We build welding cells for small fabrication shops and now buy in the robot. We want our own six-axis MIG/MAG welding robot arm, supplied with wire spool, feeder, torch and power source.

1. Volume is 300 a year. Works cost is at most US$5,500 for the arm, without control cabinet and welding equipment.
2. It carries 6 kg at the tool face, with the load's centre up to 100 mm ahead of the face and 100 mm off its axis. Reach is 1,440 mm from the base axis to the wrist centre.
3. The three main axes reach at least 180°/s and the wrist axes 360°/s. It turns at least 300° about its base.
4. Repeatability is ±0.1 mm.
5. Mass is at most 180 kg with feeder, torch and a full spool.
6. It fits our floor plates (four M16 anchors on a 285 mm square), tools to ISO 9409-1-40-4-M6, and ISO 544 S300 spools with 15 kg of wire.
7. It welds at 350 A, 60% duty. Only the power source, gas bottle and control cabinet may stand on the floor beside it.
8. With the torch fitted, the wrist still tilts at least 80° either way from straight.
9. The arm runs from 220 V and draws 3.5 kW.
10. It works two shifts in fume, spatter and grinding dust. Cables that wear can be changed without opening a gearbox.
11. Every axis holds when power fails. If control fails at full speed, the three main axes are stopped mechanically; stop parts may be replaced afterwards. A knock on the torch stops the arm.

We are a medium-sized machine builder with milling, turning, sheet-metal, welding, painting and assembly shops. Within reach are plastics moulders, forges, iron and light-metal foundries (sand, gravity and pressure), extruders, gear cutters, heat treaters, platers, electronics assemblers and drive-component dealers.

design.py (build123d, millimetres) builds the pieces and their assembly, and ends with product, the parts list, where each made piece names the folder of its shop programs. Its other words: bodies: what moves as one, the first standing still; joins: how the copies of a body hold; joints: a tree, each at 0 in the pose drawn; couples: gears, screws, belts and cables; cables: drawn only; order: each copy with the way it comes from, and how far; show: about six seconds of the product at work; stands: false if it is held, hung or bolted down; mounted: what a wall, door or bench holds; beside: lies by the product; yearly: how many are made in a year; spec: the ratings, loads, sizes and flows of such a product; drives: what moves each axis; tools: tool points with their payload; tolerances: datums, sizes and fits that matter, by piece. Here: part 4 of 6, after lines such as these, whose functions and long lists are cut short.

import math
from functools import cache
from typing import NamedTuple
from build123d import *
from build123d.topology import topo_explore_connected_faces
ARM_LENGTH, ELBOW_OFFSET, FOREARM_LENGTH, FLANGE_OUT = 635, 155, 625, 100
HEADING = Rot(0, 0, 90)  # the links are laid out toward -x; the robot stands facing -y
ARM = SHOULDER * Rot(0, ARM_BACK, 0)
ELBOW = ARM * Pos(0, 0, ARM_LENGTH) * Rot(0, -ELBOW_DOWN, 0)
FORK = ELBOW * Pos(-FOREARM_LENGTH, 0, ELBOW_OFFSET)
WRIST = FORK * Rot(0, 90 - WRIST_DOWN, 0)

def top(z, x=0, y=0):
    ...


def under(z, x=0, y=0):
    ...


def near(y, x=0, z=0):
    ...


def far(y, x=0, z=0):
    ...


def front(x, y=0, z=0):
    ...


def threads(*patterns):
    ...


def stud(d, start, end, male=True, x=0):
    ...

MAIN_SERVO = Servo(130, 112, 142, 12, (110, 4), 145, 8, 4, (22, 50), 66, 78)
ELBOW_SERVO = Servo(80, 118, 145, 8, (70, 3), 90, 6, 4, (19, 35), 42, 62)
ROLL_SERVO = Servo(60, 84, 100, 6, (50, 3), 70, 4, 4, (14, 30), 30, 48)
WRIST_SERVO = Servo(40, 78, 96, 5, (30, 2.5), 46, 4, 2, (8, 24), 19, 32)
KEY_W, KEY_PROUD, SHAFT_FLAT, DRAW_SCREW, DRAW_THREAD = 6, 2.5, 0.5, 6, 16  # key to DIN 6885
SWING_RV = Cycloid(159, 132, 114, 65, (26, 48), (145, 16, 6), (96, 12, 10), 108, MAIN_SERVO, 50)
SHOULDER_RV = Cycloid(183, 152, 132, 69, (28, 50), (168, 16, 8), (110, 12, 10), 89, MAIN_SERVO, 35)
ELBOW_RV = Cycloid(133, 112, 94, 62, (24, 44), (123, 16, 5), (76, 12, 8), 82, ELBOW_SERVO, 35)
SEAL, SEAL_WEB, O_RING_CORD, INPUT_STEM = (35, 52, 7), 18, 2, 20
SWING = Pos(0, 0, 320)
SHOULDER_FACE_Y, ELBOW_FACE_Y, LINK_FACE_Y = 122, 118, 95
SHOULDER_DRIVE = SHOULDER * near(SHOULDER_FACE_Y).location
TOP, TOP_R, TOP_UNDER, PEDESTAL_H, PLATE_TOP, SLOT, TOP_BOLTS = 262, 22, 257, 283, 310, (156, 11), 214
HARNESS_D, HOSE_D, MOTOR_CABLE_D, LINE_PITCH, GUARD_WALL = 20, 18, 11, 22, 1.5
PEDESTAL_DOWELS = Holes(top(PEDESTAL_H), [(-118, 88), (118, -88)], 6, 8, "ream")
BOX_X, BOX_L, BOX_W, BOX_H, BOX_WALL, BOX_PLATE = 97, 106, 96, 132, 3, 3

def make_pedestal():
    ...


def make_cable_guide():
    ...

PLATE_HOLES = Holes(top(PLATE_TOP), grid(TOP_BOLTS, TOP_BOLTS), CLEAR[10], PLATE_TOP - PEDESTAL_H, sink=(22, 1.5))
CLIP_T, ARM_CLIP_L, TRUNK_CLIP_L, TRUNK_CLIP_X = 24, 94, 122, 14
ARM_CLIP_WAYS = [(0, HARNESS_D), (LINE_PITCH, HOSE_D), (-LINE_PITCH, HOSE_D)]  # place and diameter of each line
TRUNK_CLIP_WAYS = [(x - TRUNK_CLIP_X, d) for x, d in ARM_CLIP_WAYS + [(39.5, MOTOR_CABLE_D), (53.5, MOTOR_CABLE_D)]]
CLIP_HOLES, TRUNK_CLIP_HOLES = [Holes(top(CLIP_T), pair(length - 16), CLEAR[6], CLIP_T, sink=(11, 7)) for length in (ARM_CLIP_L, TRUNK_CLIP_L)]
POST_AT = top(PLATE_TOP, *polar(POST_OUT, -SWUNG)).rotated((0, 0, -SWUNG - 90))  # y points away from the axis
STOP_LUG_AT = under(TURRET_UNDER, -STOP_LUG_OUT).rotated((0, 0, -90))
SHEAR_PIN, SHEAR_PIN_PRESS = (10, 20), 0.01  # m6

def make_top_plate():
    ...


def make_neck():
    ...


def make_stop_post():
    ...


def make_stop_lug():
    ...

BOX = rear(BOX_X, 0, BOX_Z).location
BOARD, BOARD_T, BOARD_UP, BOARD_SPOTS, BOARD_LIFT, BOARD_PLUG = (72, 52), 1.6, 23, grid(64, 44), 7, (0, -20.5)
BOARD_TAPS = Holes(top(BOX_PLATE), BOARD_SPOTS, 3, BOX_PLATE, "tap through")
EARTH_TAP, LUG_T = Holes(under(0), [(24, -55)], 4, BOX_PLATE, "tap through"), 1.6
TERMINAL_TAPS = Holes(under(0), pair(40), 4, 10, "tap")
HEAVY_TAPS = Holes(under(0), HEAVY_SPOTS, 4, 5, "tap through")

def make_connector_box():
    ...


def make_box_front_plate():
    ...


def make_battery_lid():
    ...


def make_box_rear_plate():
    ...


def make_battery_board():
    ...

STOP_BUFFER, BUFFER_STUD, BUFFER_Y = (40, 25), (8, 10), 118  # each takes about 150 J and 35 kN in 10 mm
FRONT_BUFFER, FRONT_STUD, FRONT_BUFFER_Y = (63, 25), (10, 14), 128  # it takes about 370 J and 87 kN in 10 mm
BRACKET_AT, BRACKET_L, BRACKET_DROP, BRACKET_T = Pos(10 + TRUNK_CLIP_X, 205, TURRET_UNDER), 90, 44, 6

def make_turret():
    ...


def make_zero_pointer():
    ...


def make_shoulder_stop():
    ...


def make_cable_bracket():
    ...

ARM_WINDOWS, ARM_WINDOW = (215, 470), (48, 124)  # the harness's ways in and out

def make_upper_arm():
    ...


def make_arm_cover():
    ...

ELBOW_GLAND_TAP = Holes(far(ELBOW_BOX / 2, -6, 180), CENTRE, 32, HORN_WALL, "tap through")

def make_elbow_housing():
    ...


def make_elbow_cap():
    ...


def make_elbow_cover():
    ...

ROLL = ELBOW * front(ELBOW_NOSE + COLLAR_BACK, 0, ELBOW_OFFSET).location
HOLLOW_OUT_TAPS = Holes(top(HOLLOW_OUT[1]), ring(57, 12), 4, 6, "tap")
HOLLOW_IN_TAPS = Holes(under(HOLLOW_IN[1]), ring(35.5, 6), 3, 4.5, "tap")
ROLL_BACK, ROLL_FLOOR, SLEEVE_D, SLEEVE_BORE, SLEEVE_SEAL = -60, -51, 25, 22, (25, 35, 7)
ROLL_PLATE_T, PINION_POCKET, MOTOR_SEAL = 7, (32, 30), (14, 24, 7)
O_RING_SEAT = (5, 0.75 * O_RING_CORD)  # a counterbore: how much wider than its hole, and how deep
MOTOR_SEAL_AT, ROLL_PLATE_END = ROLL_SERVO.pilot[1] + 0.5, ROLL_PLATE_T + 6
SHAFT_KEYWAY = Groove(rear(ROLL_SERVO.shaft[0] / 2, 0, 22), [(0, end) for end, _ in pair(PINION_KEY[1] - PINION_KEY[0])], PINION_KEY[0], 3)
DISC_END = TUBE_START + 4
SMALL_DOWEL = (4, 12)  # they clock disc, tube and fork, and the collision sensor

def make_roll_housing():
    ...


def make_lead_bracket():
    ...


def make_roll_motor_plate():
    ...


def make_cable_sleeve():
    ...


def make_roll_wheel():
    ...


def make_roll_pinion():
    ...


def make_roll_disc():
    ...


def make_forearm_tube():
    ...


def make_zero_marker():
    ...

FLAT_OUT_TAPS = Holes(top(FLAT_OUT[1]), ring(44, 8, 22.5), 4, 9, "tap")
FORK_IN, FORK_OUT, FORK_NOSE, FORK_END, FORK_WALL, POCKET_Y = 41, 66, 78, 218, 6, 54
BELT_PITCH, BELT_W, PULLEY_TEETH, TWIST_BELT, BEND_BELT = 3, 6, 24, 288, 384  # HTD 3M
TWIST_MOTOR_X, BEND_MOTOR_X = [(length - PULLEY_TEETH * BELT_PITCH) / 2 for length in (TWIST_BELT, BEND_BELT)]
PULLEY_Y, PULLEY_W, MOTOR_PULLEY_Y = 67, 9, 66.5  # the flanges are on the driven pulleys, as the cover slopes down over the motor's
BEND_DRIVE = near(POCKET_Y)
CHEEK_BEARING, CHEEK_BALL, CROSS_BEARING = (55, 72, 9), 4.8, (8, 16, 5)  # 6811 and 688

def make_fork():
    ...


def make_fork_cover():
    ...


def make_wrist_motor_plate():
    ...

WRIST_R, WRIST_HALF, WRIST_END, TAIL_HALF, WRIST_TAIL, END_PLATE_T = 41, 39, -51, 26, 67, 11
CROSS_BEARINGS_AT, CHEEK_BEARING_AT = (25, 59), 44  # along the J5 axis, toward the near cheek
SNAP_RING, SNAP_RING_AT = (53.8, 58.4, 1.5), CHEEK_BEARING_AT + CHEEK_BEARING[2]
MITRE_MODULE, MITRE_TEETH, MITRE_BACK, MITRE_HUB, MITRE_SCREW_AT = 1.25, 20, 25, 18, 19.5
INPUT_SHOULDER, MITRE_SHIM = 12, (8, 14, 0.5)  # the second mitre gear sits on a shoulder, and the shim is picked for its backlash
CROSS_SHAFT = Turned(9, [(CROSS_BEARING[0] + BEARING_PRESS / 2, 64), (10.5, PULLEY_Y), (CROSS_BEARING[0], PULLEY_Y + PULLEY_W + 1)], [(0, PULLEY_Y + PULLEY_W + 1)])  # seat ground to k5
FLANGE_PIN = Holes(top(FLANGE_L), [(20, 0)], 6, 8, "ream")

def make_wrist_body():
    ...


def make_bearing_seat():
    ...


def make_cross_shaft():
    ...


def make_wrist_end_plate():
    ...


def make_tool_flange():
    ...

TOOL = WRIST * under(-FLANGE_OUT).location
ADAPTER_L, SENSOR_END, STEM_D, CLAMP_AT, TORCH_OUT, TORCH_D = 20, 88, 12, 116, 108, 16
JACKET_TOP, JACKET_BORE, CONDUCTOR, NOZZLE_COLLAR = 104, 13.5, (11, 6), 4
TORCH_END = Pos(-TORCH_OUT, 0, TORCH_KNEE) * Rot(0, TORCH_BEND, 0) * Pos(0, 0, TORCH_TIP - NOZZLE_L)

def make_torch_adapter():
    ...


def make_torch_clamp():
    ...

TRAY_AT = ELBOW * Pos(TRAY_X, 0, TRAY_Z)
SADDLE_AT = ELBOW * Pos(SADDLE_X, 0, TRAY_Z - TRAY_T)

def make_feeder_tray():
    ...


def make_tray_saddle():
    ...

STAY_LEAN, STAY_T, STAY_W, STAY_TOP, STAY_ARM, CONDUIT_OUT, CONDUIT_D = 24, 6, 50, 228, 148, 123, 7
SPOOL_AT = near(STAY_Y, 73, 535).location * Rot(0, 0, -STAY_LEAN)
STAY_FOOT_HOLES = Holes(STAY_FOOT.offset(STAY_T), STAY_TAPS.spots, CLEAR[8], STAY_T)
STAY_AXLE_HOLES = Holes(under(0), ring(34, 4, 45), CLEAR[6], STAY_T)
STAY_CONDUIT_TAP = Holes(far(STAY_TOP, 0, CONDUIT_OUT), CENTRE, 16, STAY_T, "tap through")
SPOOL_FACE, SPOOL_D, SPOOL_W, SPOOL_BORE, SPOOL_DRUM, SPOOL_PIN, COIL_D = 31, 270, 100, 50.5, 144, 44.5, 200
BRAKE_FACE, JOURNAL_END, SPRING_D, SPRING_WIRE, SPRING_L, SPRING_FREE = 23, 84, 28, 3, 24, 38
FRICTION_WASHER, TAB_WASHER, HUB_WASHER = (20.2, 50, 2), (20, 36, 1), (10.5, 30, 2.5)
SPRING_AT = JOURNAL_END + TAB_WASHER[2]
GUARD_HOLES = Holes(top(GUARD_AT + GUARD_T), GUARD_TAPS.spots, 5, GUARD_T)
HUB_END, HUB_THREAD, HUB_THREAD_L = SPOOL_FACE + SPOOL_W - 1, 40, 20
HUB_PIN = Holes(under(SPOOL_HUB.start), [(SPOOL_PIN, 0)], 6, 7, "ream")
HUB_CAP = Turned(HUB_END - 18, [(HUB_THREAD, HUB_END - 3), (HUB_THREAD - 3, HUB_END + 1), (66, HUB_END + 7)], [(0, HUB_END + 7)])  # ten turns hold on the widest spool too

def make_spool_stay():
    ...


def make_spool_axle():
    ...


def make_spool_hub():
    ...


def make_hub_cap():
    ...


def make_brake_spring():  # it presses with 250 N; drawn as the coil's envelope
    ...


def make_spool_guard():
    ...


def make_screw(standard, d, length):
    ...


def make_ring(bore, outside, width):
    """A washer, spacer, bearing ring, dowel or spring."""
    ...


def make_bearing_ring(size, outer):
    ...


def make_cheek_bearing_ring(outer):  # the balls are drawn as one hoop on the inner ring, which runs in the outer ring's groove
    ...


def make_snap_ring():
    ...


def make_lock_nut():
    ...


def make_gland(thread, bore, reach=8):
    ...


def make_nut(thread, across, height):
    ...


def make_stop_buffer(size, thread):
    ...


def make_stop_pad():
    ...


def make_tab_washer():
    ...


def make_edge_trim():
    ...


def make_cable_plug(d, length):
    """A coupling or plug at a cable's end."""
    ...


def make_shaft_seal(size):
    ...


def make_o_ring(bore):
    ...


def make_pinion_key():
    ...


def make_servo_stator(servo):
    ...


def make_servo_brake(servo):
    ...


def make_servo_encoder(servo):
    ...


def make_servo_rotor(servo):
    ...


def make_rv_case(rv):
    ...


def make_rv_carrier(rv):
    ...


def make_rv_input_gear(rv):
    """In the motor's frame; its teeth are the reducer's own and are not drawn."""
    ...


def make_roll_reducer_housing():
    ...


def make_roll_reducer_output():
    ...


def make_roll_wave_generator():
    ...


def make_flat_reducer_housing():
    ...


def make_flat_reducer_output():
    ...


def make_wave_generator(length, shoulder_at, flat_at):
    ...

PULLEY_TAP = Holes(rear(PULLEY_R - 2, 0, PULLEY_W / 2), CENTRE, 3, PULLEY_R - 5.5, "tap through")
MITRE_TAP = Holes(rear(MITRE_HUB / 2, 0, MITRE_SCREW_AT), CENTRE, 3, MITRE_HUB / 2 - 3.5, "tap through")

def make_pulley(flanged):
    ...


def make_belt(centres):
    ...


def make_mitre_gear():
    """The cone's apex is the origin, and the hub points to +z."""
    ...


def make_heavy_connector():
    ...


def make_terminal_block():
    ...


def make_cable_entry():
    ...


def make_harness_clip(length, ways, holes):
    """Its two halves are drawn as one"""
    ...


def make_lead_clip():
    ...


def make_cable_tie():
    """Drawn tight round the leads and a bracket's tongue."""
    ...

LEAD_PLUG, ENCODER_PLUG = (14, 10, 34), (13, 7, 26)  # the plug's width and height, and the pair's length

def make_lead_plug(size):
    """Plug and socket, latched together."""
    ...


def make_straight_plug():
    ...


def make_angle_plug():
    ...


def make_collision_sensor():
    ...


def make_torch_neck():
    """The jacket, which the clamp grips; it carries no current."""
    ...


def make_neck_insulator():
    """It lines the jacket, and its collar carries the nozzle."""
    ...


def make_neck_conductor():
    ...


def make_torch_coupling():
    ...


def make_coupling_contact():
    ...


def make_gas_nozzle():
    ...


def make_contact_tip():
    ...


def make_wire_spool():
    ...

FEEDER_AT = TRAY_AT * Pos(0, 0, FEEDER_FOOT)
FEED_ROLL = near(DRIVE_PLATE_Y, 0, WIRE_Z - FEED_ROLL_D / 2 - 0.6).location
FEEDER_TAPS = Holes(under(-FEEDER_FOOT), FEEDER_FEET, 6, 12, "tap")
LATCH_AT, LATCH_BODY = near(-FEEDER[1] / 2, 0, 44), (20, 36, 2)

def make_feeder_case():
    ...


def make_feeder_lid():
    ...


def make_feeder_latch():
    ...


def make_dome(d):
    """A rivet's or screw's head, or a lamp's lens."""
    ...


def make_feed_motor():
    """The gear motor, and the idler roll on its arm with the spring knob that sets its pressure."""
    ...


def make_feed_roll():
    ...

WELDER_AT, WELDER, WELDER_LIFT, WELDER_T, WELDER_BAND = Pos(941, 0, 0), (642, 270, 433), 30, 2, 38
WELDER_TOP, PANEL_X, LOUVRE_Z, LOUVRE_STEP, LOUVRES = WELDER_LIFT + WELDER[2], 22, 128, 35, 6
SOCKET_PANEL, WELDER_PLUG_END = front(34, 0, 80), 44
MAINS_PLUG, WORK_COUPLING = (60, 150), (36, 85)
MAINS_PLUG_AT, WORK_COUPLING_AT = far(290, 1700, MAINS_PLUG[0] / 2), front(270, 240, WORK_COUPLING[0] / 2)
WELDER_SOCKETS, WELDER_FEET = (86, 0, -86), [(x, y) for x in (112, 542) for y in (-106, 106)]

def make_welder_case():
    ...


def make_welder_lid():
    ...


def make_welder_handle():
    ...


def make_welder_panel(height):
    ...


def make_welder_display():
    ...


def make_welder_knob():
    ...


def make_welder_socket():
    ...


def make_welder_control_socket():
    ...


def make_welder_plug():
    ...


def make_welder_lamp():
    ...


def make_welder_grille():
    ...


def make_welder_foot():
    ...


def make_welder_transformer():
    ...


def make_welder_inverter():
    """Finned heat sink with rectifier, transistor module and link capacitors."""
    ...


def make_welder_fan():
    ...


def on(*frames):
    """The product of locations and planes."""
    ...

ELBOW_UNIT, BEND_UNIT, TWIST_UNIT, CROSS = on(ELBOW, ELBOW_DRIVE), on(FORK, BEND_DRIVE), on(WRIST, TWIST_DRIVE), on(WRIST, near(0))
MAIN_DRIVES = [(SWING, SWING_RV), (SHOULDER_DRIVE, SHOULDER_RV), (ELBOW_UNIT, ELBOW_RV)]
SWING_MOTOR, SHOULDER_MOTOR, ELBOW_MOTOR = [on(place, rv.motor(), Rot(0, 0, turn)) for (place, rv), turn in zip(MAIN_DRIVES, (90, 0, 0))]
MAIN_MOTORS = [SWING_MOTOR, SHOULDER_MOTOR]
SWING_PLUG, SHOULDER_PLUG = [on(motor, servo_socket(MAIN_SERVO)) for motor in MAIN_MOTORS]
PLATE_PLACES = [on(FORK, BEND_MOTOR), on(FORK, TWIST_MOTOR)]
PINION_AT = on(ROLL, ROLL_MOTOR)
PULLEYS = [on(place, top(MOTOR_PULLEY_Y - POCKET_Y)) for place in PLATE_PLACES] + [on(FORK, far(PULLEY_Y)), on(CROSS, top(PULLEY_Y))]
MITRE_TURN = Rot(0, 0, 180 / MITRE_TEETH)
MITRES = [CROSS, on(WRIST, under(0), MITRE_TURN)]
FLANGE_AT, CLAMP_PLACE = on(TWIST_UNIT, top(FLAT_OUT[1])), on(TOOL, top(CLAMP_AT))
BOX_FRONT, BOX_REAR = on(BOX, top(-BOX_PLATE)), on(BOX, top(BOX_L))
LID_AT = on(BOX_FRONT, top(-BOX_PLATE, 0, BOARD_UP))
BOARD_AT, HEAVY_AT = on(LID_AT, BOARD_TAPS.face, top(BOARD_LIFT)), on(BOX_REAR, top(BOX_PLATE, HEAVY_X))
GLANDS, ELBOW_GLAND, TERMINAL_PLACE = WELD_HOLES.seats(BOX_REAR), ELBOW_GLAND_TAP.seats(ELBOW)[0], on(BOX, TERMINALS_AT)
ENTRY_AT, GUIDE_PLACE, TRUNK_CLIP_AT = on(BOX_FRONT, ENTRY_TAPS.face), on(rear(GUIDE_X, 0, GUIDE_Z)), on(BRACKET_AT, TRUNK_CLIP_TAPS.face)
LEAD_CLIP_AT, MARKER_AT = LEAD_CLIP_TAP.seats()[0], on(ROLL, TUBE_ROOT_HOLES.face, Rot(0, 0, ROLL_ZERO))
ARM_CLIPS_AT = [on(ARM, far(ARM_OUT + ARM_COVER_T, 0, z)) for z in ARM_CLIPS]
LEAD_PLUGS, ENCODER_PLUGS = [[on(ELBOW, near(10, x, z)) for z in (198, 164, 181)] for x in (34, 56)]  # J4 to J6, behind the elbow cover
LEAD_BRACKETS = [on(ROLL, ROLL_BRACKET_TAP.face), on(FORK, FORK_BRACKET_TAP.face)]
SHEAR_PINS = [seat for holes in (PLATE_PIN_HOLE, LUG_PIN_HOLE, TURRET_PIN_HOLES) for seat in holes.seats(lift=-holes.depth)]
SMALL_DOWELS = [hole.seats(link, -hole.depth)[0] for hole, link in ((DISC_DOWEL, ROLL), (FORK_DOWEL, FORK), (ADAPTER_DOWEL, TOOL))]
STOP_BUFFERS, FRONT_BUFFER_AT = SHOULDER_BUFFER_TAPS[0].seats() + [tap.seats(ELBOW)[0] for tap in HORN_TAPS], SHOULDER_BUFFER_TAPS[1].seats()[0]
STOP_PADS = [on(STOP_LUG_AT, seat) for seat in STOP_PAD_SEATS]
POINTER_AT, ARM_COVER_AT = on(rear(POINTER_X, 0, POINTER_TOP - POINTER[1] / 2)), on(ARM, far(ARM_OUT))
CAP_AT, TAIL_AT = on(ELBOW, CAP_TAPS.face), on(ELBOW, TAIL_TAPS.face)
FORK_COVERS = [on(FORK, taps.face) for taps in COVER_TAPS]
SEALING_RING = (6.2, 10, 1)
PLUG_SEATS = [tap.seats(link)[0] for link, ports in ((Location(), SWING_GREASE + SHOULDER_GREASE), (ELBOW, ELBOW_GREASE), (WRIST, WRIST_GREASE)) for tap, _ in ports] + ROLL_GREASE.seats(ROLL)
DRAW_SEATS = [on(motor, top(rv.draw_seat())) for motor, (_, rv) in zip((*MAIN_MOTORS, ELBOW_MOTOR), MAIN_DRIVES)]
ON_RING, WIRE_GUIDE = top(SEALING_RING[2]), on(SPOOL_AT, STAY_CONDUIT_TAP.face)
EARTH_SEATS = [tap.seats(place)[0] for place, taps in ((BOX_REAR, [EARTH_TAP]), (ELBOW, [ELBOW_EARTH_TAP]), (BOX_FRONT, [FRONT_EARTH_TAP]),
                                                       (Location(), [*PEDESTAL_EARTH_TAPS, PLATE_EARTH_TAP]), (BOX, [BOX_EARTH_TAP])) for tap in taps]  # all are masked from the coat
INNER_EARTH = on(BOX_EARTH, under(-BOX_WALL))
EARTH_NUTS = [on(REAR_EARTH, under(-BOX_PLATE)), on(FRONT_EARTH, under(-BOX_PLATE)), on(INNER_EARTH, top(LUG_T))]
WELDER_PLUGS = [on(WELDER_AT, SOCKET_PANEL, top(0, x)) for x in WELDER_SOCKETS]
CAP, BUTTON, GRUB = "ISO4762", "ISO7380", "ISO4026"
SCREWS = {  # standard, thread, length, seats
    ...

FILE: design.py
    "Stay screw": (CAP, 8, 16, STAY_FOOT_HOLES.seats(SPOOL_AT)),
    "Axle screw": (CAP, 6, 12, STAY_AXLE_HOLES.seats(SPOOL_AT)),
    "Guard screw": (BUTTON, 4, 8, GUARD_HOLES.seats(SPOOL_AT)),
}


def each(places, piece):
    return [HEADING * place * piece for place in places]


def screws(name):
    *size, seats = SCREWS[name]
    return each(seats, make_screw(*size))


if __name__ == "__main__":
    assembly = Compound(children=[
        HEADING * make_pedestal(),  # Pedestal-1
        HEADING * make_top_plate(),  # Top plate-1
        *each(PLATE_HOLES.seats(), make_ring(10.5, 20, 2)),  # Top plate washer
        *each(PEDESTAL_DOWELS.seats(lift=-8) + FLANGE_PIN.seats(FLANGE_AT, -8), make_ring(0, 6, 16)),  # Dowel
        *each(HUB_PIN.seats(SPOOL_AT, -16), make_ring(0, 6.08, 16)),  # Driving pin
        HEADING * Pos(0, 0, PLATE_TOP) * make_neck(),  # Neck-1
        HEADING * on(POST_AT) * make_stop_post(),  # Stop post-1
        HEADING * on(STOP_LUG_AT) * make_stop_lug(),  # Stop lug-1
        *each(STOP_PADS, make_stop_pad()),  # Swing buffer
        *each(SHEAR_PINS, make_ring(0, SHEAR_PIN[0] + SHEAR_PIN_PRESS, SHEAR_PIN[1])),  # Stop dowel
        *each(SMALL_DOWELS, make_ring(0, *SMALL_DOWEL)),  # Small dowel
        HEADING * BRACKET_AT * make_cable_bracket(),  # Cable bracket-1
        HEADING * GUIDE_PLACE * make_cable_guide(),  # Cable guide-1
        HEADING * TRUNK_CLIP_AT * make_harness_clip(TRUNK_CLIP_L, TRUNK_CLIP_WAYS, TRUNK_CLIP_HOLES),  # Trunk clip-1
        HEADING * LEAD_CLIP_AT * make_lead_clip(),  # Lead clip-1
        *each(LEAD_PLUGS, make_lead_plug(LEAD_PLUG)),  # Lead plug
        *each(ENCODER_PLUGS, make_lead_plug(ENCODER_PLUG)),  # Encoder plug
        HEADING * LID_AT * make_battery_lid(),  # Battery lid-1
        HEADING * BOX * make_connector_box(),  # Connector box-1
        HEADING * BOX_FRONT * make_box_front_plate(),  # Box front plate-1
        HEADING * BOX_REAR * make_box_rear_plate(),  # Box rear plate-1
        HEADING * BOARD_AT * make_battery_board(),  # Battery board-1
        *each(BOARD_TAPS.seats(LID_AT), make_ring(3.2, 6, BOARD_LIFT)),  # Board spacer
        HEADING * HEAVY_AT * make_heavy_connector(),  # Heavy connector-1
        *each(EARTH_SEATS + [INNER_EARTH], make_ring(4.3, 9, LUG_T)),  # Earth lug
        *each(EARTH_NUTS, make_nut(4, 7, 3.2)),  # Earth nut
        *each(PLUG_SEATS + DRAW_SEATS, make_ring(*SEALING_RING)),  # Sealing ring
        HEADING * TERMINAL_PLACE * make_terminal_block(),  # Terminal block-1
        *each(GLANDS, make_gland(25, HOSE_D)),  # Cable gland
        HEADING * ELBOW_GLAND * make_gland(ELBOW_GLAND_TAP.d, HARNESS_D),  # Elbow gland-1
        *each([on(gland, under(-BOX_PLATE)) for gland in GLANDS], make_nut(25, 29, 4)),  # Gland nut
        HEADING * ENTRY_AT * make_cable_entry(),  # Cable entry-1
        HEADING * make_turret(),  # Turret-1
        HEADING * POINTER_AT * make_zero_pointer(),  # Zero pointer-1
        HEADING * make_shoulder_stop(),  # Shoulder stop-1
        *each(STOP_BUFFERS, make_stop_buffer(STOP_BUFFER, BUFFER_STUD)),  # Stop buffer
        HEADING * FRONT_BUFFER_AT * make_stop_buffer(FRONT_BUFFER, FRONT_STUD),  # Front buffer-1
        HEADING * SWING * make_rv_case(SWING_RV),  # Swing reducer case-1
        HEADING * SWING * make_rv_carrier(SWING_RV),  # Swing reducer carrier-1
        HEADING * SWING_MOTOR * make_rv_input_gear(SWING_RV),  # Swing input gear-1
        HEADING * SHOULDER_DRIVE * make_rv_case(SHOULDER_RV),  # Shoulder reducer case-1
        HEADING * on(ARM, near(SHOULDER_FACE_Y)) * make_rv_carrier(SHOULDER_RV),  # Shoulder reducer carrier-1
        HEADING * SHOULDER_MOTOR * make_rv_input_gear(SHOULDER_RV),  # Shoulder input gear-1
        HEADING * ELBOW_UNIT * make_rv_case(ELBOW_RV),  # Elbow reducer case-1
        HEADING * on(ARM, near(ELBOW_FACE_Y, 0, ARM_LENGTH)) * make_rv_carrier(ELBOW_RV),  # Elbow reducer carrier-1
        HEADING * ELBOW_MOTOR * make_rv_input_gear(ELBOW_RV),  # Elbow input gear-1
        HEADING * on(SWING, top(SWING_RV.flange[1] + 7)) * make_o_ring(SWING_RV.o_ring_bore()),  # Swing O-ring-1
        HEADING * on(SHOULDER_DRIVE, top(SHOULDER_RV.flange[1] + 7)) * make_o_ring(SHOULDER_RV.o_ring_bore()),  # Shoulder O-ring-1
        HEADING * on(ELBOW_UNIT, top(ELBOW_RV.flange[1] + 7)) * make_o_ring(ELBOW_RV.o_ring_bore()),  # Elbow O-ring-1
        *each([on(place, top(rv.motor_face - SEAL_WEB)) for place, rv in MAIN_DRIVES], make_shaft_seal(SEAL)),  # Shaft seal
        *each(MAIN_MOTORS, make_servo_stator(MAIN_SERVO)),  # Main servo stator
        *each(MAIN_MOTORS, make_servo_rotor(MAIN_SERVO)),  # Main servo rotor
        *each(MAIN_MOTORS, make_servo_brake(MAIN_SERVO)),  # Main servo brake
        *each(MAIN_MOTORS, make_servo_encoder(MAIN_SERVO)),  # Main servo encoder
        HEADING * SWING_PLUG * make_straight_plug(),  # Straight plug-1
        HEADING * SHOULDER_PLUG * make_angle_plug(),  # Angle plug-1
        HEADING * ELBOW_MOTOR * make_servo_stator(ELBOW_SERVO),  # Elbow servo stator-1
        HEADING * ELBOW_MOTOR * make_servo_rotor(ELBOW_SERVO),  # Elbow servo rotor-1
        HEADING * ELBOW_MOTOR * make_servo_brake(ELBOW_SERVO),  # Elbow servo brake-1
        HEADING * ELBOW_MOTOR * make_servo_encoder(ELBOW_SERVO),  # Elbow servo encoder-1
        HEADING * PINION_AT * make_servo_stator(ROLL_SERVO),  # Roll servo stator-1
        HEADING * PINION_AT * make_servo_rotor(ROLL_SERVO),  # Roll servo rotor-1
        HEADING * PINION_AT * make_servo_brake(ROLL_SERVO),  # Roll servo brake-1
        HEADING * PINION_AT * make_servo_encoder(ROLL_SERVO),  # Roll servo encoder-1
        *each(PLATE_PLACES, make_servo_stator(WRIST_SERVO)),  # Wrist servo stator
        *each(PLATE_PLACES, make_servo_rotor(WRIST_SERVO)),  # Wrist servo rotor
        *each(PLATE_PLACES, make_servo_brake(WRIST_SERVO)),  # Wrist servo brake
        *each(PLATE_PLACES, make_servo_encoder(WRIST_SERVO)),  # Wrist servo encoder
        HEADING * ARM * make_upper_arm(),  # Upper arm-1
        HEADING * ARM_COVER_AT * make_arm_cover(),  # Arm cover-1
        *each(ARM_CLIPS_AT, make_harness_clip(ARM_CLIP_L, ARM_CLIP_WAYS, CLIP_HOLES)),  # Harness clip
        *each([on(ARM_COVER_AT, top(0, 0, -z)) for z in ARM_WINDOWS], make_edge_trim()),  # Edge trim
        HEADING * ELBOW * make_elbow_housing(),  # Elbow housing-1
        HEADING * CAP_AT * make_elbow_cap(),  # Elbow cap-1
        HEADING * TAIL_AT * make_elbow_cover(),  # Elbow cover-1
        HEADING * ROLL * make_roll_housing(),  # Roll housing-1
        HEADING * PINION_AT * make_roll_motor_plate(),  # Roll motor plate-1
        HEADING * on(PINION_AT, under(MOTOR_SEAL_AT + MOTOR_SEAL[2])) * make_shaft_seal(MOTOR_SEAL),  # Roll motor seal-1
        HEADING * on(PINION_AT, top(ROLL_PLATE_T + O_RING_SEAT[1] / 2)) * make_o_ring(PINION_POCKET[0] + 1),  # Roll plate O-ring-1
        HEADING * on(ROLL, top(ROLL_FLOOR - O_RING_SEAT[1] / 2)) * make_o_ring(SLEEVE_D + 1),  # Sleeve O-ring-1
        HEADING * ROLL * make_cable_sleeve(),  # Cable sleeve-1
        HEADING * ROLL * make_roll_reducer_housing(),  # Roll reducer housing-1
        HEADING * ROLL * make_roll_reducer_output(),  # Roll reducer output-1
        HEADING * ROLL * make_roll_wave_generator(),  # Roll wave generator-1
        HEADING * on(ROLL, Rot(0, 0, 180)) * make_roll_wheel(),  # Roll wheel-1
        HEADING * PINION_AT * make_roll_pinion(),  # Roll pinion-1
        HEADING * on(PINION_AT, SHAFT_KEYWAY.face, top(-SHAFT_KEYWAY.depth)) * make_pinion_key(),  # Pinion key-1
        HEADING * ROLL * make_roll_disc(),  # Roll disc-1
        HEADING * on(ROLL, top(DISC_END - SLEEVE_SEAL[2])) * make_shaft_seal(SLEEVE_SEAL),  # Sleeve seal-1
        HEADING * ROLL * make_forearm_tube(),  # Forearm tube-1
        HEADING * MARKER_AT * make_zero_marker(),  # Zero marker-1
        HEADING * FORK * make_fork(),  # Fork-1
        *each(LEAD_BRACKETS, make_lead_bracket()),  # Lead bracket
        *each(LEAD_BRACKETS, make_cable_tie()),  # Cable tie
        *each(FORK_COVERS, make_fork_cover()),  # Fork cover
        *each(PLATE_PLACES, make_wrist_motor_plate()),  # Wrist motor plate
        *each(PULLEYS[2:], make_pulley(flanged=True)),  # Pulley
        *each(PULLEYS[:2], make_pulley(flanged=False)),  # Plain pulley
        HEADING * on(FORK, far(PULLEY_Y + PULLEY_W / 2)) * make_belt(BEND_MOTOR_X),  # Bend belt-1
        HEADING * on(FORK, near(-PULLEY_Y - PULLEY_W / 2)) * make_belt(TWIST_MOTOR_X),  # Twist belt-1
        HEADING * BEND_UNIT * make_flat_reducer_housing(),  # Bend reducer housing-1
        HEADING * on(WRIST, BEND_DRIVE) * make_flat_reducer_output(),  # Bend reducer output-1
        HEADING * BEND_UNIT * make_wave_generator(PULLEY_Y + PULLEY_W + 1 - POCKET_Y, PULLEY_Y - POCKET_Y, PULLEY_Y + PULLEY_W / 2 - POCKET_Y),  # Bend wave generator-1
        HEADING * WRIST * make_wrist_body(),  # Wrist body-1
        HEADING * CROSS * make_bearing_seat(),  # Bearing seat-1
        HEADING * on(CROSS, top(CHEEK_BEARING_AT)) * make_cheek_bearing_ring(False),  # Cheek bearing inner ring-1
        HEADING * on(CROSS, top(CHEEK_BEARING_AT)) * make_cheek_bearing_ring(True),  # Cheek bearing outer ring-1
        *each([on(CROSS, top(z)) for z in CROSS_BEARINGS_AT], make_bearing_ring(CROSS_BEARING, False)),  # Cross bearing inner ring
        *each([on(CROSS, top(z)) for z in CROSS_BEARINGS_AT], make_bearing_ring(CROSS_BEARING, True)),  # Cross bearing outer ring
        HEADING * on(CROSS, top(SNAP_RING_AT)) * make_snap_ring(),  # Snap ring-1
        HEADING * CROSS * make_cross_shaft(),  # Cross shaft-1
        *each(MITRES, make_mitre_gear()),  # Mitre gear
        HEADING * on(MITRES[1], top(MITRE_BACK)) * make_ring(*MITRE_SHIM),  # Mitre shim-1
        HEADING * TWIST_UNIT * make_flat_reducer_housing(),  # Twist reducer housing-1
        HEADING * TWIST_UNIT * make_flat_reducer_output(),  # Twist reducer output-1
        HEADING * on(TWIST_UNIT, MITRE_TURN) * make_wave_generator(-WRIST_END - CROSS_SHAFT.start, -WRIST_END - MITRE_BACK - MITRE_SHIM[2], -WRIST_END - MITRE_SCREW_AT),  # Twist wave generator-1
        HEADING * TWIST_UNIT * make_wrist_end_plate(),  # Wrist end plate-1
        HEADING * FLANGE_AT * make_tool_flange(),  # Tool flange-1
        HEADING * TOOL * make_torch_adapter(),  # Torch adapter-1
        HEADING * TOOL * make_collision_sensor(),  # Collision sensor-1
        HEADING * CLAMP_PLACE * make_torch_clamp(),  # Torch clamp-1
        HEADING * TOOL * make_torch_neck(),  # Torch neck-1
        HEADING * TOOL * make_neck_insulator(),  # Neck insulator-1
        HEADING * TOOL * make_neck_conductor(),  # Neck conductor-1
        HEADING * on(TOOL, top(0, -TORCH_OUT)) * make_torch_coupling(),  # Torch coupling-1
        HEADING * on(TOOL, top(0, -TORCH_OUT)) * make_coupling_contact(),  # Coupling contact-1
        HEADING * on(TOOL, TORCH_END) * make_gas_nozzle(),  # Gas nozzle-1
        HEADING * on(TOOL, TORCH_END) * make_contact_tip(),  # Contact tip-1
        HEADING * SADDLE_AT * make_tray_saddle(),  # Tray saddle-1
        HEADING * TRAY_AT * make_feeder_tray(),  # Feeder tray-1
        HEADING * FEEDER_AT * make_feeder_case(),  # Feeder case-1
        HEADING * FEEDER_AT * make_feeder_lid(),  # Feeder lid-1
        HEADING * on(FEEDER_AT, LATCH_AT) * make_feeder_latch(),  # Feeder latch-1
        HEADING * on(FEEDER_AT, FEED_ROLL) * make_feed_motor(),  # Feed motor-1
        HEADING * on(FEEDER_AT, FEED_ROLL) * make_feed_roll(),  # Feed roll-1
        HEADING * SPOOL_AT * make_spool_stay(),  # Spool stay-1
        HEADING * WIRE_GUIDE * make_gland(STAY_CONDUIT_TAP.d, CONDUIT_D),  # Wire guide-1
        HEADING * SPOOL_AT * make_spool_axle(),  # Spool axle-1
        HEADING * SPOOL_AT * make_spool_guard(),  # Spool guard-1
        HEADING * on(SPOOL_AT, top(SPRING_AT)) * make_brake_spring(),  # Brake spring-1
        HEADING * on(SPOOL_AT, top(BRAKE_FACE)) * make_ring(*FRICTION_WASHER),  # Friction washer-1
        HEADING * on(SPOOL_AT, top(JOURNAL_END)) * make_tab_washer(),  # Tab washer-1
        HEADING * SPOOL_AT * make_spool_hub(),  # Spool hub-1
        HEADING * on(SPOOL_AT, top(SPRING_AT + SPRING_L)) * make_ring(*HUB_WASHER),  # Hub washer-1
        HEADING * on(SPOOL_AT, top(SPRING_AT + SPRING_L + HUB_WASHER[2])) * make_lock_nut(),  # Lock nut-1
        HEADING * on(SPOOL_AT, top(SPOOL_FACE)) * make_wire_spool(),  # Wire spool-1
        HEADING * on(SPOOL_AT, top(SPOOL_FACE + 6)) * make_ring(SPOOL_DRUM + 24, COIL_D, SPOOL_W - 12),  # Wire coil-1
        HEADING * SPOOL_AT * make_hub_cap(),  # Hub cap-1
        HEADING * WELDER_AT * make_welder_case(),  # Welder case-1

        HEADING * on(WELDER_AT, top(WELDER_TOP)) * make_welder_lid(),  # Welder lid-1
        *each([on(WELDER_AT, top(WELDER_TOP, x)) for x in (69, WELDER[0] - 69)], make_welder_handle()),  # Welder handle
        *each([on(WELDER_AT, face(side * (WELDER[1] / 2 + WELDER_T), x, 441)) for face, side in ((near, -1), (far, 1)) for x in (60, 321, 582)], make_dome(12)),  # Welder lid screw
        HEADING * on(WELDER_AT, front(PANEL_X + 6, 0, 396)) * make_welder_panel(130),  # Welder control panel-1
        HEADING * on(WELDER_AT, SOCKET_PANEL) * make_welder_panel(92),  # Welder socket panel-1
        *each([on(WELDER_AT, front(PANEL_X + 6, 60, z)) for z in (422, 369)], make_welder_display()),  # Welder display
        *each([on(WELDER_AT, front(PANEL_X + 6, y, 434)) for y in (-10, -39, -68)], make_welder_lamp()),  # Welder lamp
        *each([on(WELDER_AT, front(PANEL_X + 6, y, 380)) for y in (-14, -59, -104)], make_welder_knob()),  # Welder knob
        *each(WELDER_PLUGS[::2], make_welder_socket()),  # Welder socket
        HEADING * WELDER_PLUGS[1] * make_welder_control_socket(),  # Welder control socket-1
        *each(WELDER_PLUGS, make_welder_plug()),  # Welder plug
        *each([on(WELDER_AT, face(side * WELDER[1] / 2, 137, 200)) for face, side in ((near, -1), (far, 1))], make_welder_grille()),  # Welder grille
        *each([on(WELDER_AT, top(0, x, y)) for x, y in WELDER_FEET], make_welder_foot()),  # Welder foot
        HEADING * on(WELDER_AT, top(WELDER_LIFT + 4, 160)) * make_welder_transformer(),  # Welder transformer-1
        HEADING * on(WELDER_AT, top(WELDER_LIFT + 4, 420)) * make_welder_inverter(),  # Welder inverter-1
        HEADING * on(WELDER_AT, front(WELDER[0] - WELDER_T, 0, 170)) * make_welder_fan(),  # Welder fan-1
        HEADING * on(MAINS_PLUG_AT) * make_cable_plug(*MAINS_PLUG),  # Mains plug-1
        HEADING * on(WORK_COUPLING_AT) * make_cable_plug(*WORK_COUPLING),  # Work lead coupling-1
        *screws("Top plate screw"),  # Top plate screw
        *screws("Post screw"),  # Post screw
        *screws("Lug screw"),  # Lug screw
        *screws("Trunk clip screw"),  # Trunk clip screw
        *screws("Bracket screw"),  # Bracket screw
        *screws("Guide screw"),  # Guide screw
        *screws("Entry screw"),  # Entry screw
        *screws("Battery lid screw"),  # Battery lid screw
        *screws("Box foot screw"),  # Box foot screw
        *screws("Box front screw"),  # Box front screw
        *screws("Box rear screw"),  # Box rear screw
        *screws("Connector screw"),  # Connector screw
        *screws("Earth screw"),  # Earth screw
        *screws("Box earth screw"),  # Box earth screw
        *screws("Terminal screw"),  # Terminal screw
        *screws("Board screw"),  # Board screw
        *screws("Swing carrier screw"),  # Swing carrier screw
        *screws("Swing case screw"),  # Swing case screw
        *screws("Swing motor screw"),  # Swing motor screw
        *screws("Swing draw screw"),  # Swing draw screw
        *screws("Shoulder carrier screw"),  # Shoulder carrier screw
        *screws("Shoulder case screw"),  # Shoulder case screw
        *screws("Shoulder motor screw"),  # Shoulder motor screw
        *screws("Shoulder draw screw"),  # Shoulder draw screw
        *screws("Grease plug"),  # Grease plug
        *screws("Shoulder stop screw"),  # Shoulder stop screw
        *screws("Pointer screw"),  # Pointer screw
        *screws("Lead clip screw"),  # Lead clip screw
        *screws("Arm clip screw"),  # Arm clip screw
        *screws("Arm cover screw"),  # Arm cover screw
        *screws("Elbow carrier screw"),  # Elbow carrier screw
        *screws("Elbow case screw"),  # Elbow case screw
        *screws("Elbow motor screw"),  # Elbow motor screw
        *screws("Elbow draw screw"),  # Elbow draw screw
        *screws("Elbow cap screw"),  # Elbow cap screw
        *screws("Elbow cover screw"),  # Elbow cover screw
        *screws("Collar screw"),  # Collar screw
        *screws("Roll reducer screw"),  # Roll reducer screw
        *screws("Roll plate screw"),  # Roll plate screw
        *screws("Lead bracket screw"),  # Lead bracket screw
        *screws("Sleeve screw"),  # Sleeve screw
        *screws("Roll motor screw"),  # Roll motor screw
        *screws("Roll wheel screw"),  # Roll wheel screw
        *screws("Roll disc screw"),  # Roll disc screw
        *screws("Tube root screw"),  # Tube root screw
        *screws("Fork screw"),  # Fork screw
        *screws("Bend reducer screw"),  # Bend reducer screw
        *screws("Bend motor screw"),  # Bend motor screw
        *screws("Twist motor screw"),  # Twist motor screw
        *screws("Bend plate screw"),  # Bend plate screw
        *screws("Twist plate screw"),  # Twist plate screw
        *screws("Far cover screw"),  # Far cover screw
        *screws("Near cover screw"),  # Near cover screw
        *screws("Wrist screw"),  # Wrist screw
        *screws("Seat screw"),  # Seat screw
        *screws("End plate screw"),  # End plate screw
        *screws("Set screw"),  # Set screw
        *screws("Flange screw"),  # Flange screw
        *screws("Adapter screw"),  # Adapter screw
        *screws("Sensor screw"),  # Sensor screw
        *screws("Stem clamp screw"),  # Stem clamp screw
        *screws("Torch clamp screw"),  # Torch clamp screw
        *screws("Near saddle screw"),  # Near saddle screw
        *screws("Far saddle screw"),  # Far saddle screw
        *screws("Feeder screw"),  # Feeder screw
        *screws("Stay screw"),  # Stay screw
        *screws("Axle screw"),  # Axle screw
        *screws("Guard screw"),  # Guard screw
    ])

# ================================================================ the product
ORANGE, RED, BLACK, GREY, MOTOR_GREY, WIRE = "#f0361a paint", "#e01616 paint", "#262626 paint", "#50504e paint", "#41413f paint", "#4a3c36 paint"
IRON, DUCTILE, CAST_ALU, BAR_ALU, SHEET_ALU, STEEL = "cast iron", "ductile iron", "aluminium A356", "aluminium 6061-T6", "aluminium 5052-H32", "mild steel S235"
MADE = {
    "Pedestal": (IRON, BLACK), "Top plate": (DUCTILE, BLACK), "Neck": ("steel C45", ORANGE), "Zero pointer": (BAR_ALU, ORANGE),
    "Stop post": ("steel C45", "#6a6a68 paint"), "Stop lug": ("steel C45", "#6a6a68 paint"), "Battery lid": (SHEET_ALU, BLACK),
    "Connector box": ("aluminium 6063-T6", GREY), "Box front plate": (SHEET_ALU, BLACK), "Box rear plate": (SHEET_ALU, GREY), "Battery board": ("FR4", "green plastic"),
    "Turret": (DUCTILE, ORANGE), "Upper arm": (DUCTILE, ORANGE), "Arm cover": (SHEET_ALU, ORANGE),
    "Elbow housing": (CAST_ALU, ORANGE), "Elbow cap": (CAST_ALU, ORANGE), "Elbow cover": (CAST_ALU, ORANGE),
    "Roll housing": (BAR_ALU, ORANGE), "Roll motor plate": (BAR_ALU, "aluminium"), "Cable sleeve": ("steel C45", "steel"),
    "Roll wheel": ("alloy steel 42CrMo4", "steel"), "Roll pinion": ("alloy steel 42CrMo4", "steel"), "Roll disc": (BAR_ALU, ORANGE), "Forearm tube": (CAST_ALU, ORANGE),
    "Fork": (CAST_ALU, ORANGE), "Fork cover": (CAST_ALU, ORANGE), "Wrist motor plate": (STEEL, "zinc steel"),
    "Wrist body": (CAST_ALU, ORANGE), "Bearing seat": (BAR_ALU, "aluminium"), "Cross shaft": ("alloy steel 42CrMo4", "steel"), "Wrist end plate": (BAR_ALU, "#c8402c paint"),
    "Tool flange": ("steel C45", "grey steel"), "Torch adapter": (BAR_ALU, BLACK), "Torch clamp": (BAR_ALU, BLACK), "Tray saddle": (STEEL, RED), "Feeder tray": (STEEL, RED),
    "Spool stay": (STEEL, BLACK), "Spool axle": ("free-cutting steel 11SMnPb30", "zinc steel"), "Spool guard": ("PETG", "clear"), "Spool hub": ("acetal (POM)", "black plastic"),
    "Hub cap": ("acetal (POM)", "#484848 plastic"), "Brake spring": ("spring steel", "steel"), "Shoulder stop": ("steel C45", ORANGE), "Cable bracket": (STEEL, ORANGE),
    "Zero marker": (STEEL, "zinc steel"), "Cable guide": ("acetal (POM)", "black plastic"), "Lead bracket": (STEEL, "zinc steel"),
}
COPIES = {"Top plate washer": 4, "Board spacer": 4, "Swing buffer": 2, "Lead plug": 3, "Encoder plug": 3, "Edge trim": 2, "Harness clip": 2, "Fork cover": 2, "Wrist motor plate": 2,
          "Cross bearing inner ring": 2, "Cross bearing outer ring": 2, "Welder handle": 2, "Welder lid screw": 6,
          "Welder display": 2, "Welder lamp": 3, "Welder knob": 3, "Welder socket": 2, "Welder plug": 3, "Welder grille": 2, "Welder foot": 4, **{name: len(s[3]) for name, s in SCREWS.items()}}


def copies(*names):
    """All copies of each piece named, or just the copy named."""
    return [c for n in names for c in ([n] if n[-1].isdigit() else [f"{n}-{k + 1}" for k in range(COPIES.get(n, 1))])]


def unit(sold_as, parts):
    """The pieces of one bought unit, each as (material, finish, grams) or with its threads as well."""
    return {name: {"bought": sold_as, **dict(zip(("material", "finish", "grams", "threads"), facts))} for name, facts in parts.items()}


def servo_unit(name, servo, rating, grams):
    shaft = [stud(DRAW_SCREW, servo.shaft[1], servo.shaft[1] - DRAW_THREAD, False)] * (servo in (MAIN_SERVO, ELBOW_SERVO))
    return unit(f"AC servo motor, {servo.frame} mm frame, 220 V, {rating}, absolute encoder",
                {f"{name} stator": ("steel", MOTOR_GREY, 0.6 * grams), f"{name} rotor": ("steel", "steel", 0.22 * grams, *shaft),
                 f"{name} brake": ("steel", "blackened steel", 0.13 * grams), f"{name} encoder": ("aluminium", MOTOR_GREY, 0.05 * grams)})


def rv_unit(name, rv, rating, grams, finish="blackened steel"):
    return unit(f"sealed cycloidal RV reducer with angular contact main bearings, {rating}",
                {f"{name} reducer case": ("alloy steel", finish, 0.4 * grams), f"{name} reducer carrier": ("alloy steel", "steel", 0.6 * grams, threads(rv.carrier_taps())),
                 f"{name} input gear": ("alloy steel", "steel", 270)}) | {f"{name} O-ring": {"bought": f"ORING {rv.o_ring_bore():g}x{O_RING_CORD}", "material": "rubber NBR"}}


def flat_unit(name, rating):
    return unit(f"strain wave reducer, flat unit 17, {rating}, with crossed roller bearing",
                {f"{name} reducer housing": ("alloy steel", "grey steel", 300), f"{name} reducer output": ("bearing steel", "steel", 160, threads(FLAT_OUT_TAPS)),
                 f"{name} wave generator": ("alloy steel", "steel", 70)})


FEEDER_PARTS = {"Feeder case": ("steel", BLACK, 2340, threads(FEEDER_TAPS)), "Feeder lid": ("steel", RED, 700), "Feed motor": ("steel", "zinc steel", 1780)}  # lid and idler arm swing open, but are drawn fixed
WELDER_PARTS = {
    "Welder case": ("steel", RED, 11000), "Welder lid": ("steel", BLACK, 2500), "Welder handle": ("PA6", "#262626 plastic", 140), "Welder lid screw": ("steel", "#6a6ad0 paint", 3),
    "Welder control panel": ("steel", BLACK, 700), "Welder socket panel": ("steel", BLACK, 500), "Welder display": ("PC", "#3a2424 plastic", 50), "Welder lamp": ("PC", "#50c850 plastic", 2),
    "Welder knob": ("ABS", "#54465a plastic", 12), "Welder socket": ("PA6", "#701818 plastic", 90), "Welder grille": ("steel", "#5c0c0c paint", 300), "Welder foot": ("steel", BLACK, 150),
    "Welder control socket": ("aluminium", GREY, 60), "Welder plug": ("brass", "black rubber", 90),
    "Welder transformer": ("copper", "copper", 8000), "Welder inverter": ("aluminium", "aluminium", 9500), "Welder fan": ("PA6", "black plastic", 1200)}
LOCKED = [name for name in SCREWS if not any(word in name for word in ("Box", "Board", "Battery", "Connector", "Terminal", "Earth", "Grease", "Guard", "Guide", "cover", "cap"))]
STOP_SCREWS = ("Post screw", "Lug screw", "Shoulder stop screw")
PIECES = {
    **{name: {"folder": name.lower().replace(" ", "_"), "material": material, "finish": finish} for name, (material, finish) in MADE.items()},
    **{name: {"bought": f"{standard} M{d}x{length}" + " with thread lock" * (name in LOCKED) + ", class 12.9" * (name in STOP_SCREWS), "finish": "blackened steel"}
       for name, (standard, d, length, _) in SCREWS.items()},
    **servo_unit("Main servo", MAIN_SERVO, "1800 W, 5.7 N m, top speed 4500 rpm, 24 V brake 12 N m", 8000),
    **servo_unit("Elbow servo", ELBOW_SERVO, "750 W, 2.4 N m, top speed 5000 rpm, 24 V brake 3.2 N m", 3200),
    **servo_unit("Roll servo", ROLL_SERVO, "200 W, 0.64 N m, top speed 6000 rpm, 24 V brake 1.5 N m, shaft ground for an oil seal", 1200),
    **servo_unit("Wrist servo", WRIST_SERVO, "100 W, 0.32 N m, top speed 6000 rpm, 24 V brake 0.35 N m", 620),
    **rv_unit("Swing", SWING_RV, "size 42, 105 to 1, 412 N m", 6300, ORANGE),
    **rv_unit("Shoulder", SHOULDER_RV, "size 60, 121 to 1, 600 N m", 8900),
    **rv_unit("Elbow", ELBOW_RV, "size 25, 108 to 1, 245 N m", 3800),
    **unit("strain wave reducer, hollow unit 25, 50 to 1, 39 N m, bore 29, with crossed roller bearing",
           {"Roll reducer housing": ("alloy steel", "grey steel", 1430), "Roll reducer output": ("bearing steel", "steel", 420, threads(HOLLOW_OUT_TAPS)),
            "Roll wave generator": ("alloy steel", "steel", 200, threads(HOLLOW_IN_TAPS))}),
    **flat_unit("Bend", "80 to 1, 22 N m"),
    **flat_unit("Twist", "50 to 1, 16 N m"),
    **unit("sealed thin section ball bearing 6811, 55 x 72 x 9, 9 kN", {"Cheek bearing inner ring": ("bearing steel", "steel", 33), "Cheek bearing outer ring": ("bearing steel", "steel", 50)}),
    **unit("sealed ball bearing 688-2RS C3, 8 x 16 x 5, 1.25 kN",  # the seals keep the mitre gears' grease in; C3, as both rings are pressed
           {"Cross bearing inner ring": ("bearing steel", "steel", 1.4), "Cross bearing outer ring": ("bearing steel", "steel", 2.6)}),
    **unit("timing pulley HTD 3M, 24 teeth, 6 mm belt, bore 8", {"Pulley": ("aluminium 6061", "aluminium", 8, threads(PULLEY_TAP))}),
    **unit("timing pulley HTD 3M, 24 teeth, 6 mm belt, bore 8, without flanges", {"Plain pulley": ("aluminium 6061", "aluminium", 7, threads(PULLEY_TAP))}),
    **unit(f"timing belt HTD 3M, 6 wide, endless, {BEND_BELT} long", {"Bend belt": ("rubber", "black rubber", 5)}),
    **unit(f"timing belt HTD 3M, 6 wide, endless, {TWIST_BELT} long", {"Twist belt": ("rubber", "black rubber", 4)}),
    **unit("hardened mitre gear, module 1.25, 20 teeth, bore 8", {"Mitre gear": ("alloy steel", "steel", 28, threads(MITRE_TAP))}),
    **unit("rotary shaft seal 35 x 52 x 7, type A, nbr", {"Shaft seal": ("rubber", "black rubber", 18)}),
    **unit("rotary shaft seal 25 x 35 x 7, type A, nbr", {"Sleeve seal": ("rubber", "black rubber", 6)}),
    **unit("rotary shaft seal 14 x 24 x 7, type A, fkm", {"Roll motor seal": ("rubber", "black rubber", 4)}),
    **unit(f"ORING {PINION_POCKET[0] + 1}x{O_RING_CORD}", {"Roll plate O-ring": ("rubber NBR",)}),
    **unit(f"ORING {SLEEVE_D + 1}x{O_RING_CORD}", {"Sleeve O-ring": ("rubber NBR",)}),
    **unit("parallel key DIN 6885 A 5 x 5 x 14", {"Pinion key": ("steel", "steel", 2.5)}),
    **unit("stop buffer 40 x 25, polyurethane 90 Shore A, stud M8 x 10", {"Stop buffer": ("rubber", "black rubber", 60, stud(BUFFER_STUD[0], 0, -BUFFER_STUD[1]))}),
    **unit("stop buffer 63 x 25, polyurethane 90 Shore A, stud M10 x 14", {"Front buffer": ("rubber", "black rubber", 150, stud(FRONT_STUD[0], 0, -FRONT_STUD[1]))}),
    **unit("self-adhesive buffer pad 22 x 16 x 3, polyurethane 90 Shore A", {"Swing buffer": ("rubber", "#6a6a68 rubber", 1.3)}),
    **unit("edge trim for 2 mm sheet, epdm", {"Edge trim": ("rubber", "black rubber", 3)}),
    **unit("flat sealing ring DIN 7603 6 x 10 x 1, copper, for M6", {"Sealing ring": ("copper", "copper", 0.4)}),
    **unit("shaft snap ring SW 55, groove 53.8 x 1.6", {"Snap ring": ("spring steel", "blackened steel", 4.6)}),
    **unit("grooved pin ISO 8740 6 x 16", {"Driving pin": ("steel", "steel", 3.5)}),
    **unit("insulated welding cable coupling 50-70, EN 60974-12, 400 A", {"Work lead coupling": ("brass", "black rubber", 170)}),
    **unit("mains plug IEC 60309, 32 A 400 V, three phases and earth", {"Mains plug": ("PA6", "#b01818 plastic", 190)}),
    **unit("heavy connector size 16B, keyed, 72 poles and earth, 10 A 250 V, two latches", {"Heavy connector": ("aluminium", GREY, 320, threads(HEAVY_TAPS))}),
    **unit("cable gland M25 x 1.5", {"Cable gland": ("PA6", "black plastic", 18, stud(25, 0, -8))}),
    **unit("cable gland M32 x 1.5, grips 15 to 21 mm", {"Elbow gland": ("PA6", "black plastic", 28, stud(32, 0, -8))}),
    **unit("split cable entry frame 92 x 44, with strain relief for one 20, two 18 and two 11 mm cables", {"Cable entry": ("PA6", "black plastic", 55)}),
    **unit("keyed and latched in-line crimp plug and socket for motor and brake, 6 poles at 4.14 mm, 9 A 600 V", {"Lead plug": ("PA6", "white plastic", 7)}),
    **unit("keyed and latched in-line crimp plug and socket for an encoder, 8 poles at 3 mm, 5 A 250 V", {"Encoder plug": ("PA6", "black plastic", 4)}),
    **unit("lock nut M25 x 1.5 for a cable gland", {"Gland nut": ("brass", "nickel", 8, stud(25, 0, 4, False))}),
    **unit("earth ring lug M4 with toothed lock washer", {"Earth lug": ("copper", "nickel", 0.6)}),
    **unit("terminal block with keyed control plugs, 10 A, and gas union", {"Terminal block": ("PA6", "grey plastic", 80, threads(TERMINAL_TAPS))}),
    **unit("keyed angle plug for servo power, brake and encoder, 30 A", {"Angle plug": ("aluminium", GREY, 110)}),
    **unit("keyed straight plug for servo power, brake and encoder, 30 A", {"Straight plug": ("aluminium", GREY, 35)}),
    **unit("split clamp block for one 20 and two 18 mm cables", {"Harness clip": ("PA6", "black plastic", 36)}),
    **unit("split clamp block for one 20, two 18 and two 11 mm cables", {"Trunk clip": ("PA6", "black plastic", 48)}),
    **unit("cable tie 4.8 x 120, heat stabilised", {"Cable tie": ("PA6", "black plastic", 0.6)}),
    **unit("P-clip for an 11 mm cable", {"Lead clip": ("PA6", "black plastic", 1)}),
    **unit(f"spacer sleeve 3.2 x 6 x {BOARD_LIFT}", {"Board spacer": ("brass", "brass", 1.4)}),
    **unit("nylon cable gland M16 x 1.5, grips 5 to 10 mm", {"Wire guide": ("PA6", "black plastic", 6, stud(16, 0, -8))}),  # it clamps the conduit, and insulates: the wire is live
    **unit("internal tab washer DIN 462, 20 x 36 x 1", {"Tab washer": ("steel", "zinc steel", 5.5)}),
    **unit("shim ring DIN 988, 8 x 14 x 0.5", {"Mitre shim": ("steel", "steel", 0.4)}),
    **unit("ISO4032 M4", {"Earth nut": ()}),
    **unit("fibre friction washer 20 x 50 x 2", {"Friction washer": ("phenolic laminate", "brown plastic", 4.5)}),
    **unit("large washer ISO 7093 M10", {"Hub washer": ("steel", "zinc steel", 12)}),
    **unit("ISO7089 M10", {"Top plate washer": ("steel", "#2c8c34 paint")}),
    **unit("ISO2338 6x16", {"Dowel": ()}),
    **unit("ISO2338 4x12", {"Small dowel": ()}),
    **unit("hardened dowel pin ISO 8734 10 x 20", {"Stop dowel": ("bearing steel", "steel", 12)}),
    **unit("ISO7040 M10", {"Lock nut": ()}),
    **unit("torch collision sensor, spring seated, insulated stem, 24 V break contact", {"Collision sensor": ("aluminium", BLACK, 420)}),
    **unit("air-cooled robot MIG torch 350 A at 60%, insulated and keyed neck",
           {"Torch neck": ("steel", BLACK, 100, stud(TORCH_D, CLAMP_AT, JACKET_TOP, x=-TORCH_OUT)), "Neck insulator": ("PTFE", "black plastic", 25), "Neck conductor": ("copper", "copper", 140),
            "Gas nozzle": ("copper", BLACK, 38), "Contact tip": ("copper", "copper", 13)}),
    **unit("insulated torch cable coupling M16, 350 A, with a socket for the sensor's pair",
           {"Torch coupling": ("PA6", "#262626 plastic", 9, stud(TORCH_D, CLAMP_AT, JACKET_TOP - 2, False)), "Coupling contact": ("brass", "brass", 17)}),
    **unit("robot wire feeder with worm gear motor 24 V 80 W, 4 N m, 180 rpm, encoder and gas valve", {**FEEDER_PARTS, "Feed roll": ("steel", "steel", 180)}),
    **unit("push-in flush slide latch", {"Feeder latch": ("PA6", "black plastic", 10)}),
    **unit("spool D270 of 1.2 mm welding wire, part used", {"Wire spool": ("PS", "#484848 plastic", 700), "Wire coil": ("steel", WIRE, 5000)}),
    **unit("MIG/MAG inverter power source 350 A at 60%, 380 V three-phase, with CAN robot interface and plugs", WELDER_PARTS),
}
PIECES["Snap ring"]["flexible"] = True
PIECES["Spool hub"]["threads"] = stud(HUB_THREAD, HUB_END, HUB_END - HUB_THREAD_L, False)
PIECES["Hub cap"]["threads"] = stud(HUB_THREAD, HUB_CAP.start, HUB_CAP.outside[0][1])


def where(frame, x=0, y=0, z=0):
    return on(HEADING, frame, Pos(x, y, z)).position


def way(frame, x=0, y=0, z=1):
    return where(frame, x, y, z) - where(frame)


def servo_fixed(name, k):
    return [f"{name} servo {part}-{k}" for part in ("stator", "brake", "encoder")]


def servo_whole(name, k):
    return [*servo_fixed(name, k), f"{name} servo rotor-{k}"]


def plugs(*numbers):
    return [f"{name}-{k}" for name in ("Grease plug", "Sealing ring") for k in numbers]


def lead_anchor(k):
    return [f"{name}-{k}" for name in ("Lead bracket", "Lead bracket screw", "Cable tie")]


def draw_ring(k):
    return f"Sealing ring-{len(PLUG_SEATS) + k}"


BODIES = {
    "base": copies("Pedestal"),
    "turret": copies("Turret", "Zero pointer", "Pointer screw", "Stop lug", "Lug screw", "Swing buffer", "Shoulder stop", "Shoulder stop screw",
                     *[f"Stop dowel-{k}" for k in (2, 3, 4)], "Stop buffer-1", "Stop buffer-2", "Front buffer", "Cable bracket", "Bracket screw", "Trunk clip", "Trunk clip screw",
                     "Lead clip", "Lead clip screw", *plugs(1, 2, 3, 4), "Swing reducer case", "Swing case screw", "Swing O-ring",
                     "Shoulder reducer case", "Shoulder case screw", "Shoulder O-ring", "Shaft seal-1", "Shaft seal-2", *servo_fixed("Main", 1), *servo_fixed("Main", 2), "Angle plug", "Straight plug",
                     "Swing motor screw", "Shoulder motor screw", "Spool stay", "Stay screw", "Wire guide", "Spool axle", "Axle screw", "Spool guard", "Guard screw",
                     "Friction washer", "Tab washer", "Hub washer", "Brake spring", "Lock nut"),
    "swing rotor": copies("Main servo rotor-1", "Swing input gear", "Swing draw screw", draw_ring(1)),
    "shoulder rotor": copies("Main servo rotor-2", "Shoulder input gear", "Shoulder draw screw", draw_ring(2)),
    "spool": copies("Spool hub", "Driving pin", "Wire spool", "Wire coil", "Hub cap"),
    "upper arm": copies("Upper arm", "Arm cover", "Arm cover screw", "Harness clip", "Arm clip screw", "Edge trim", "Shoulder reducer carrier", "Shoulder carrier screw", "Elbow reducer carrier", "Elbow carrier screw"),
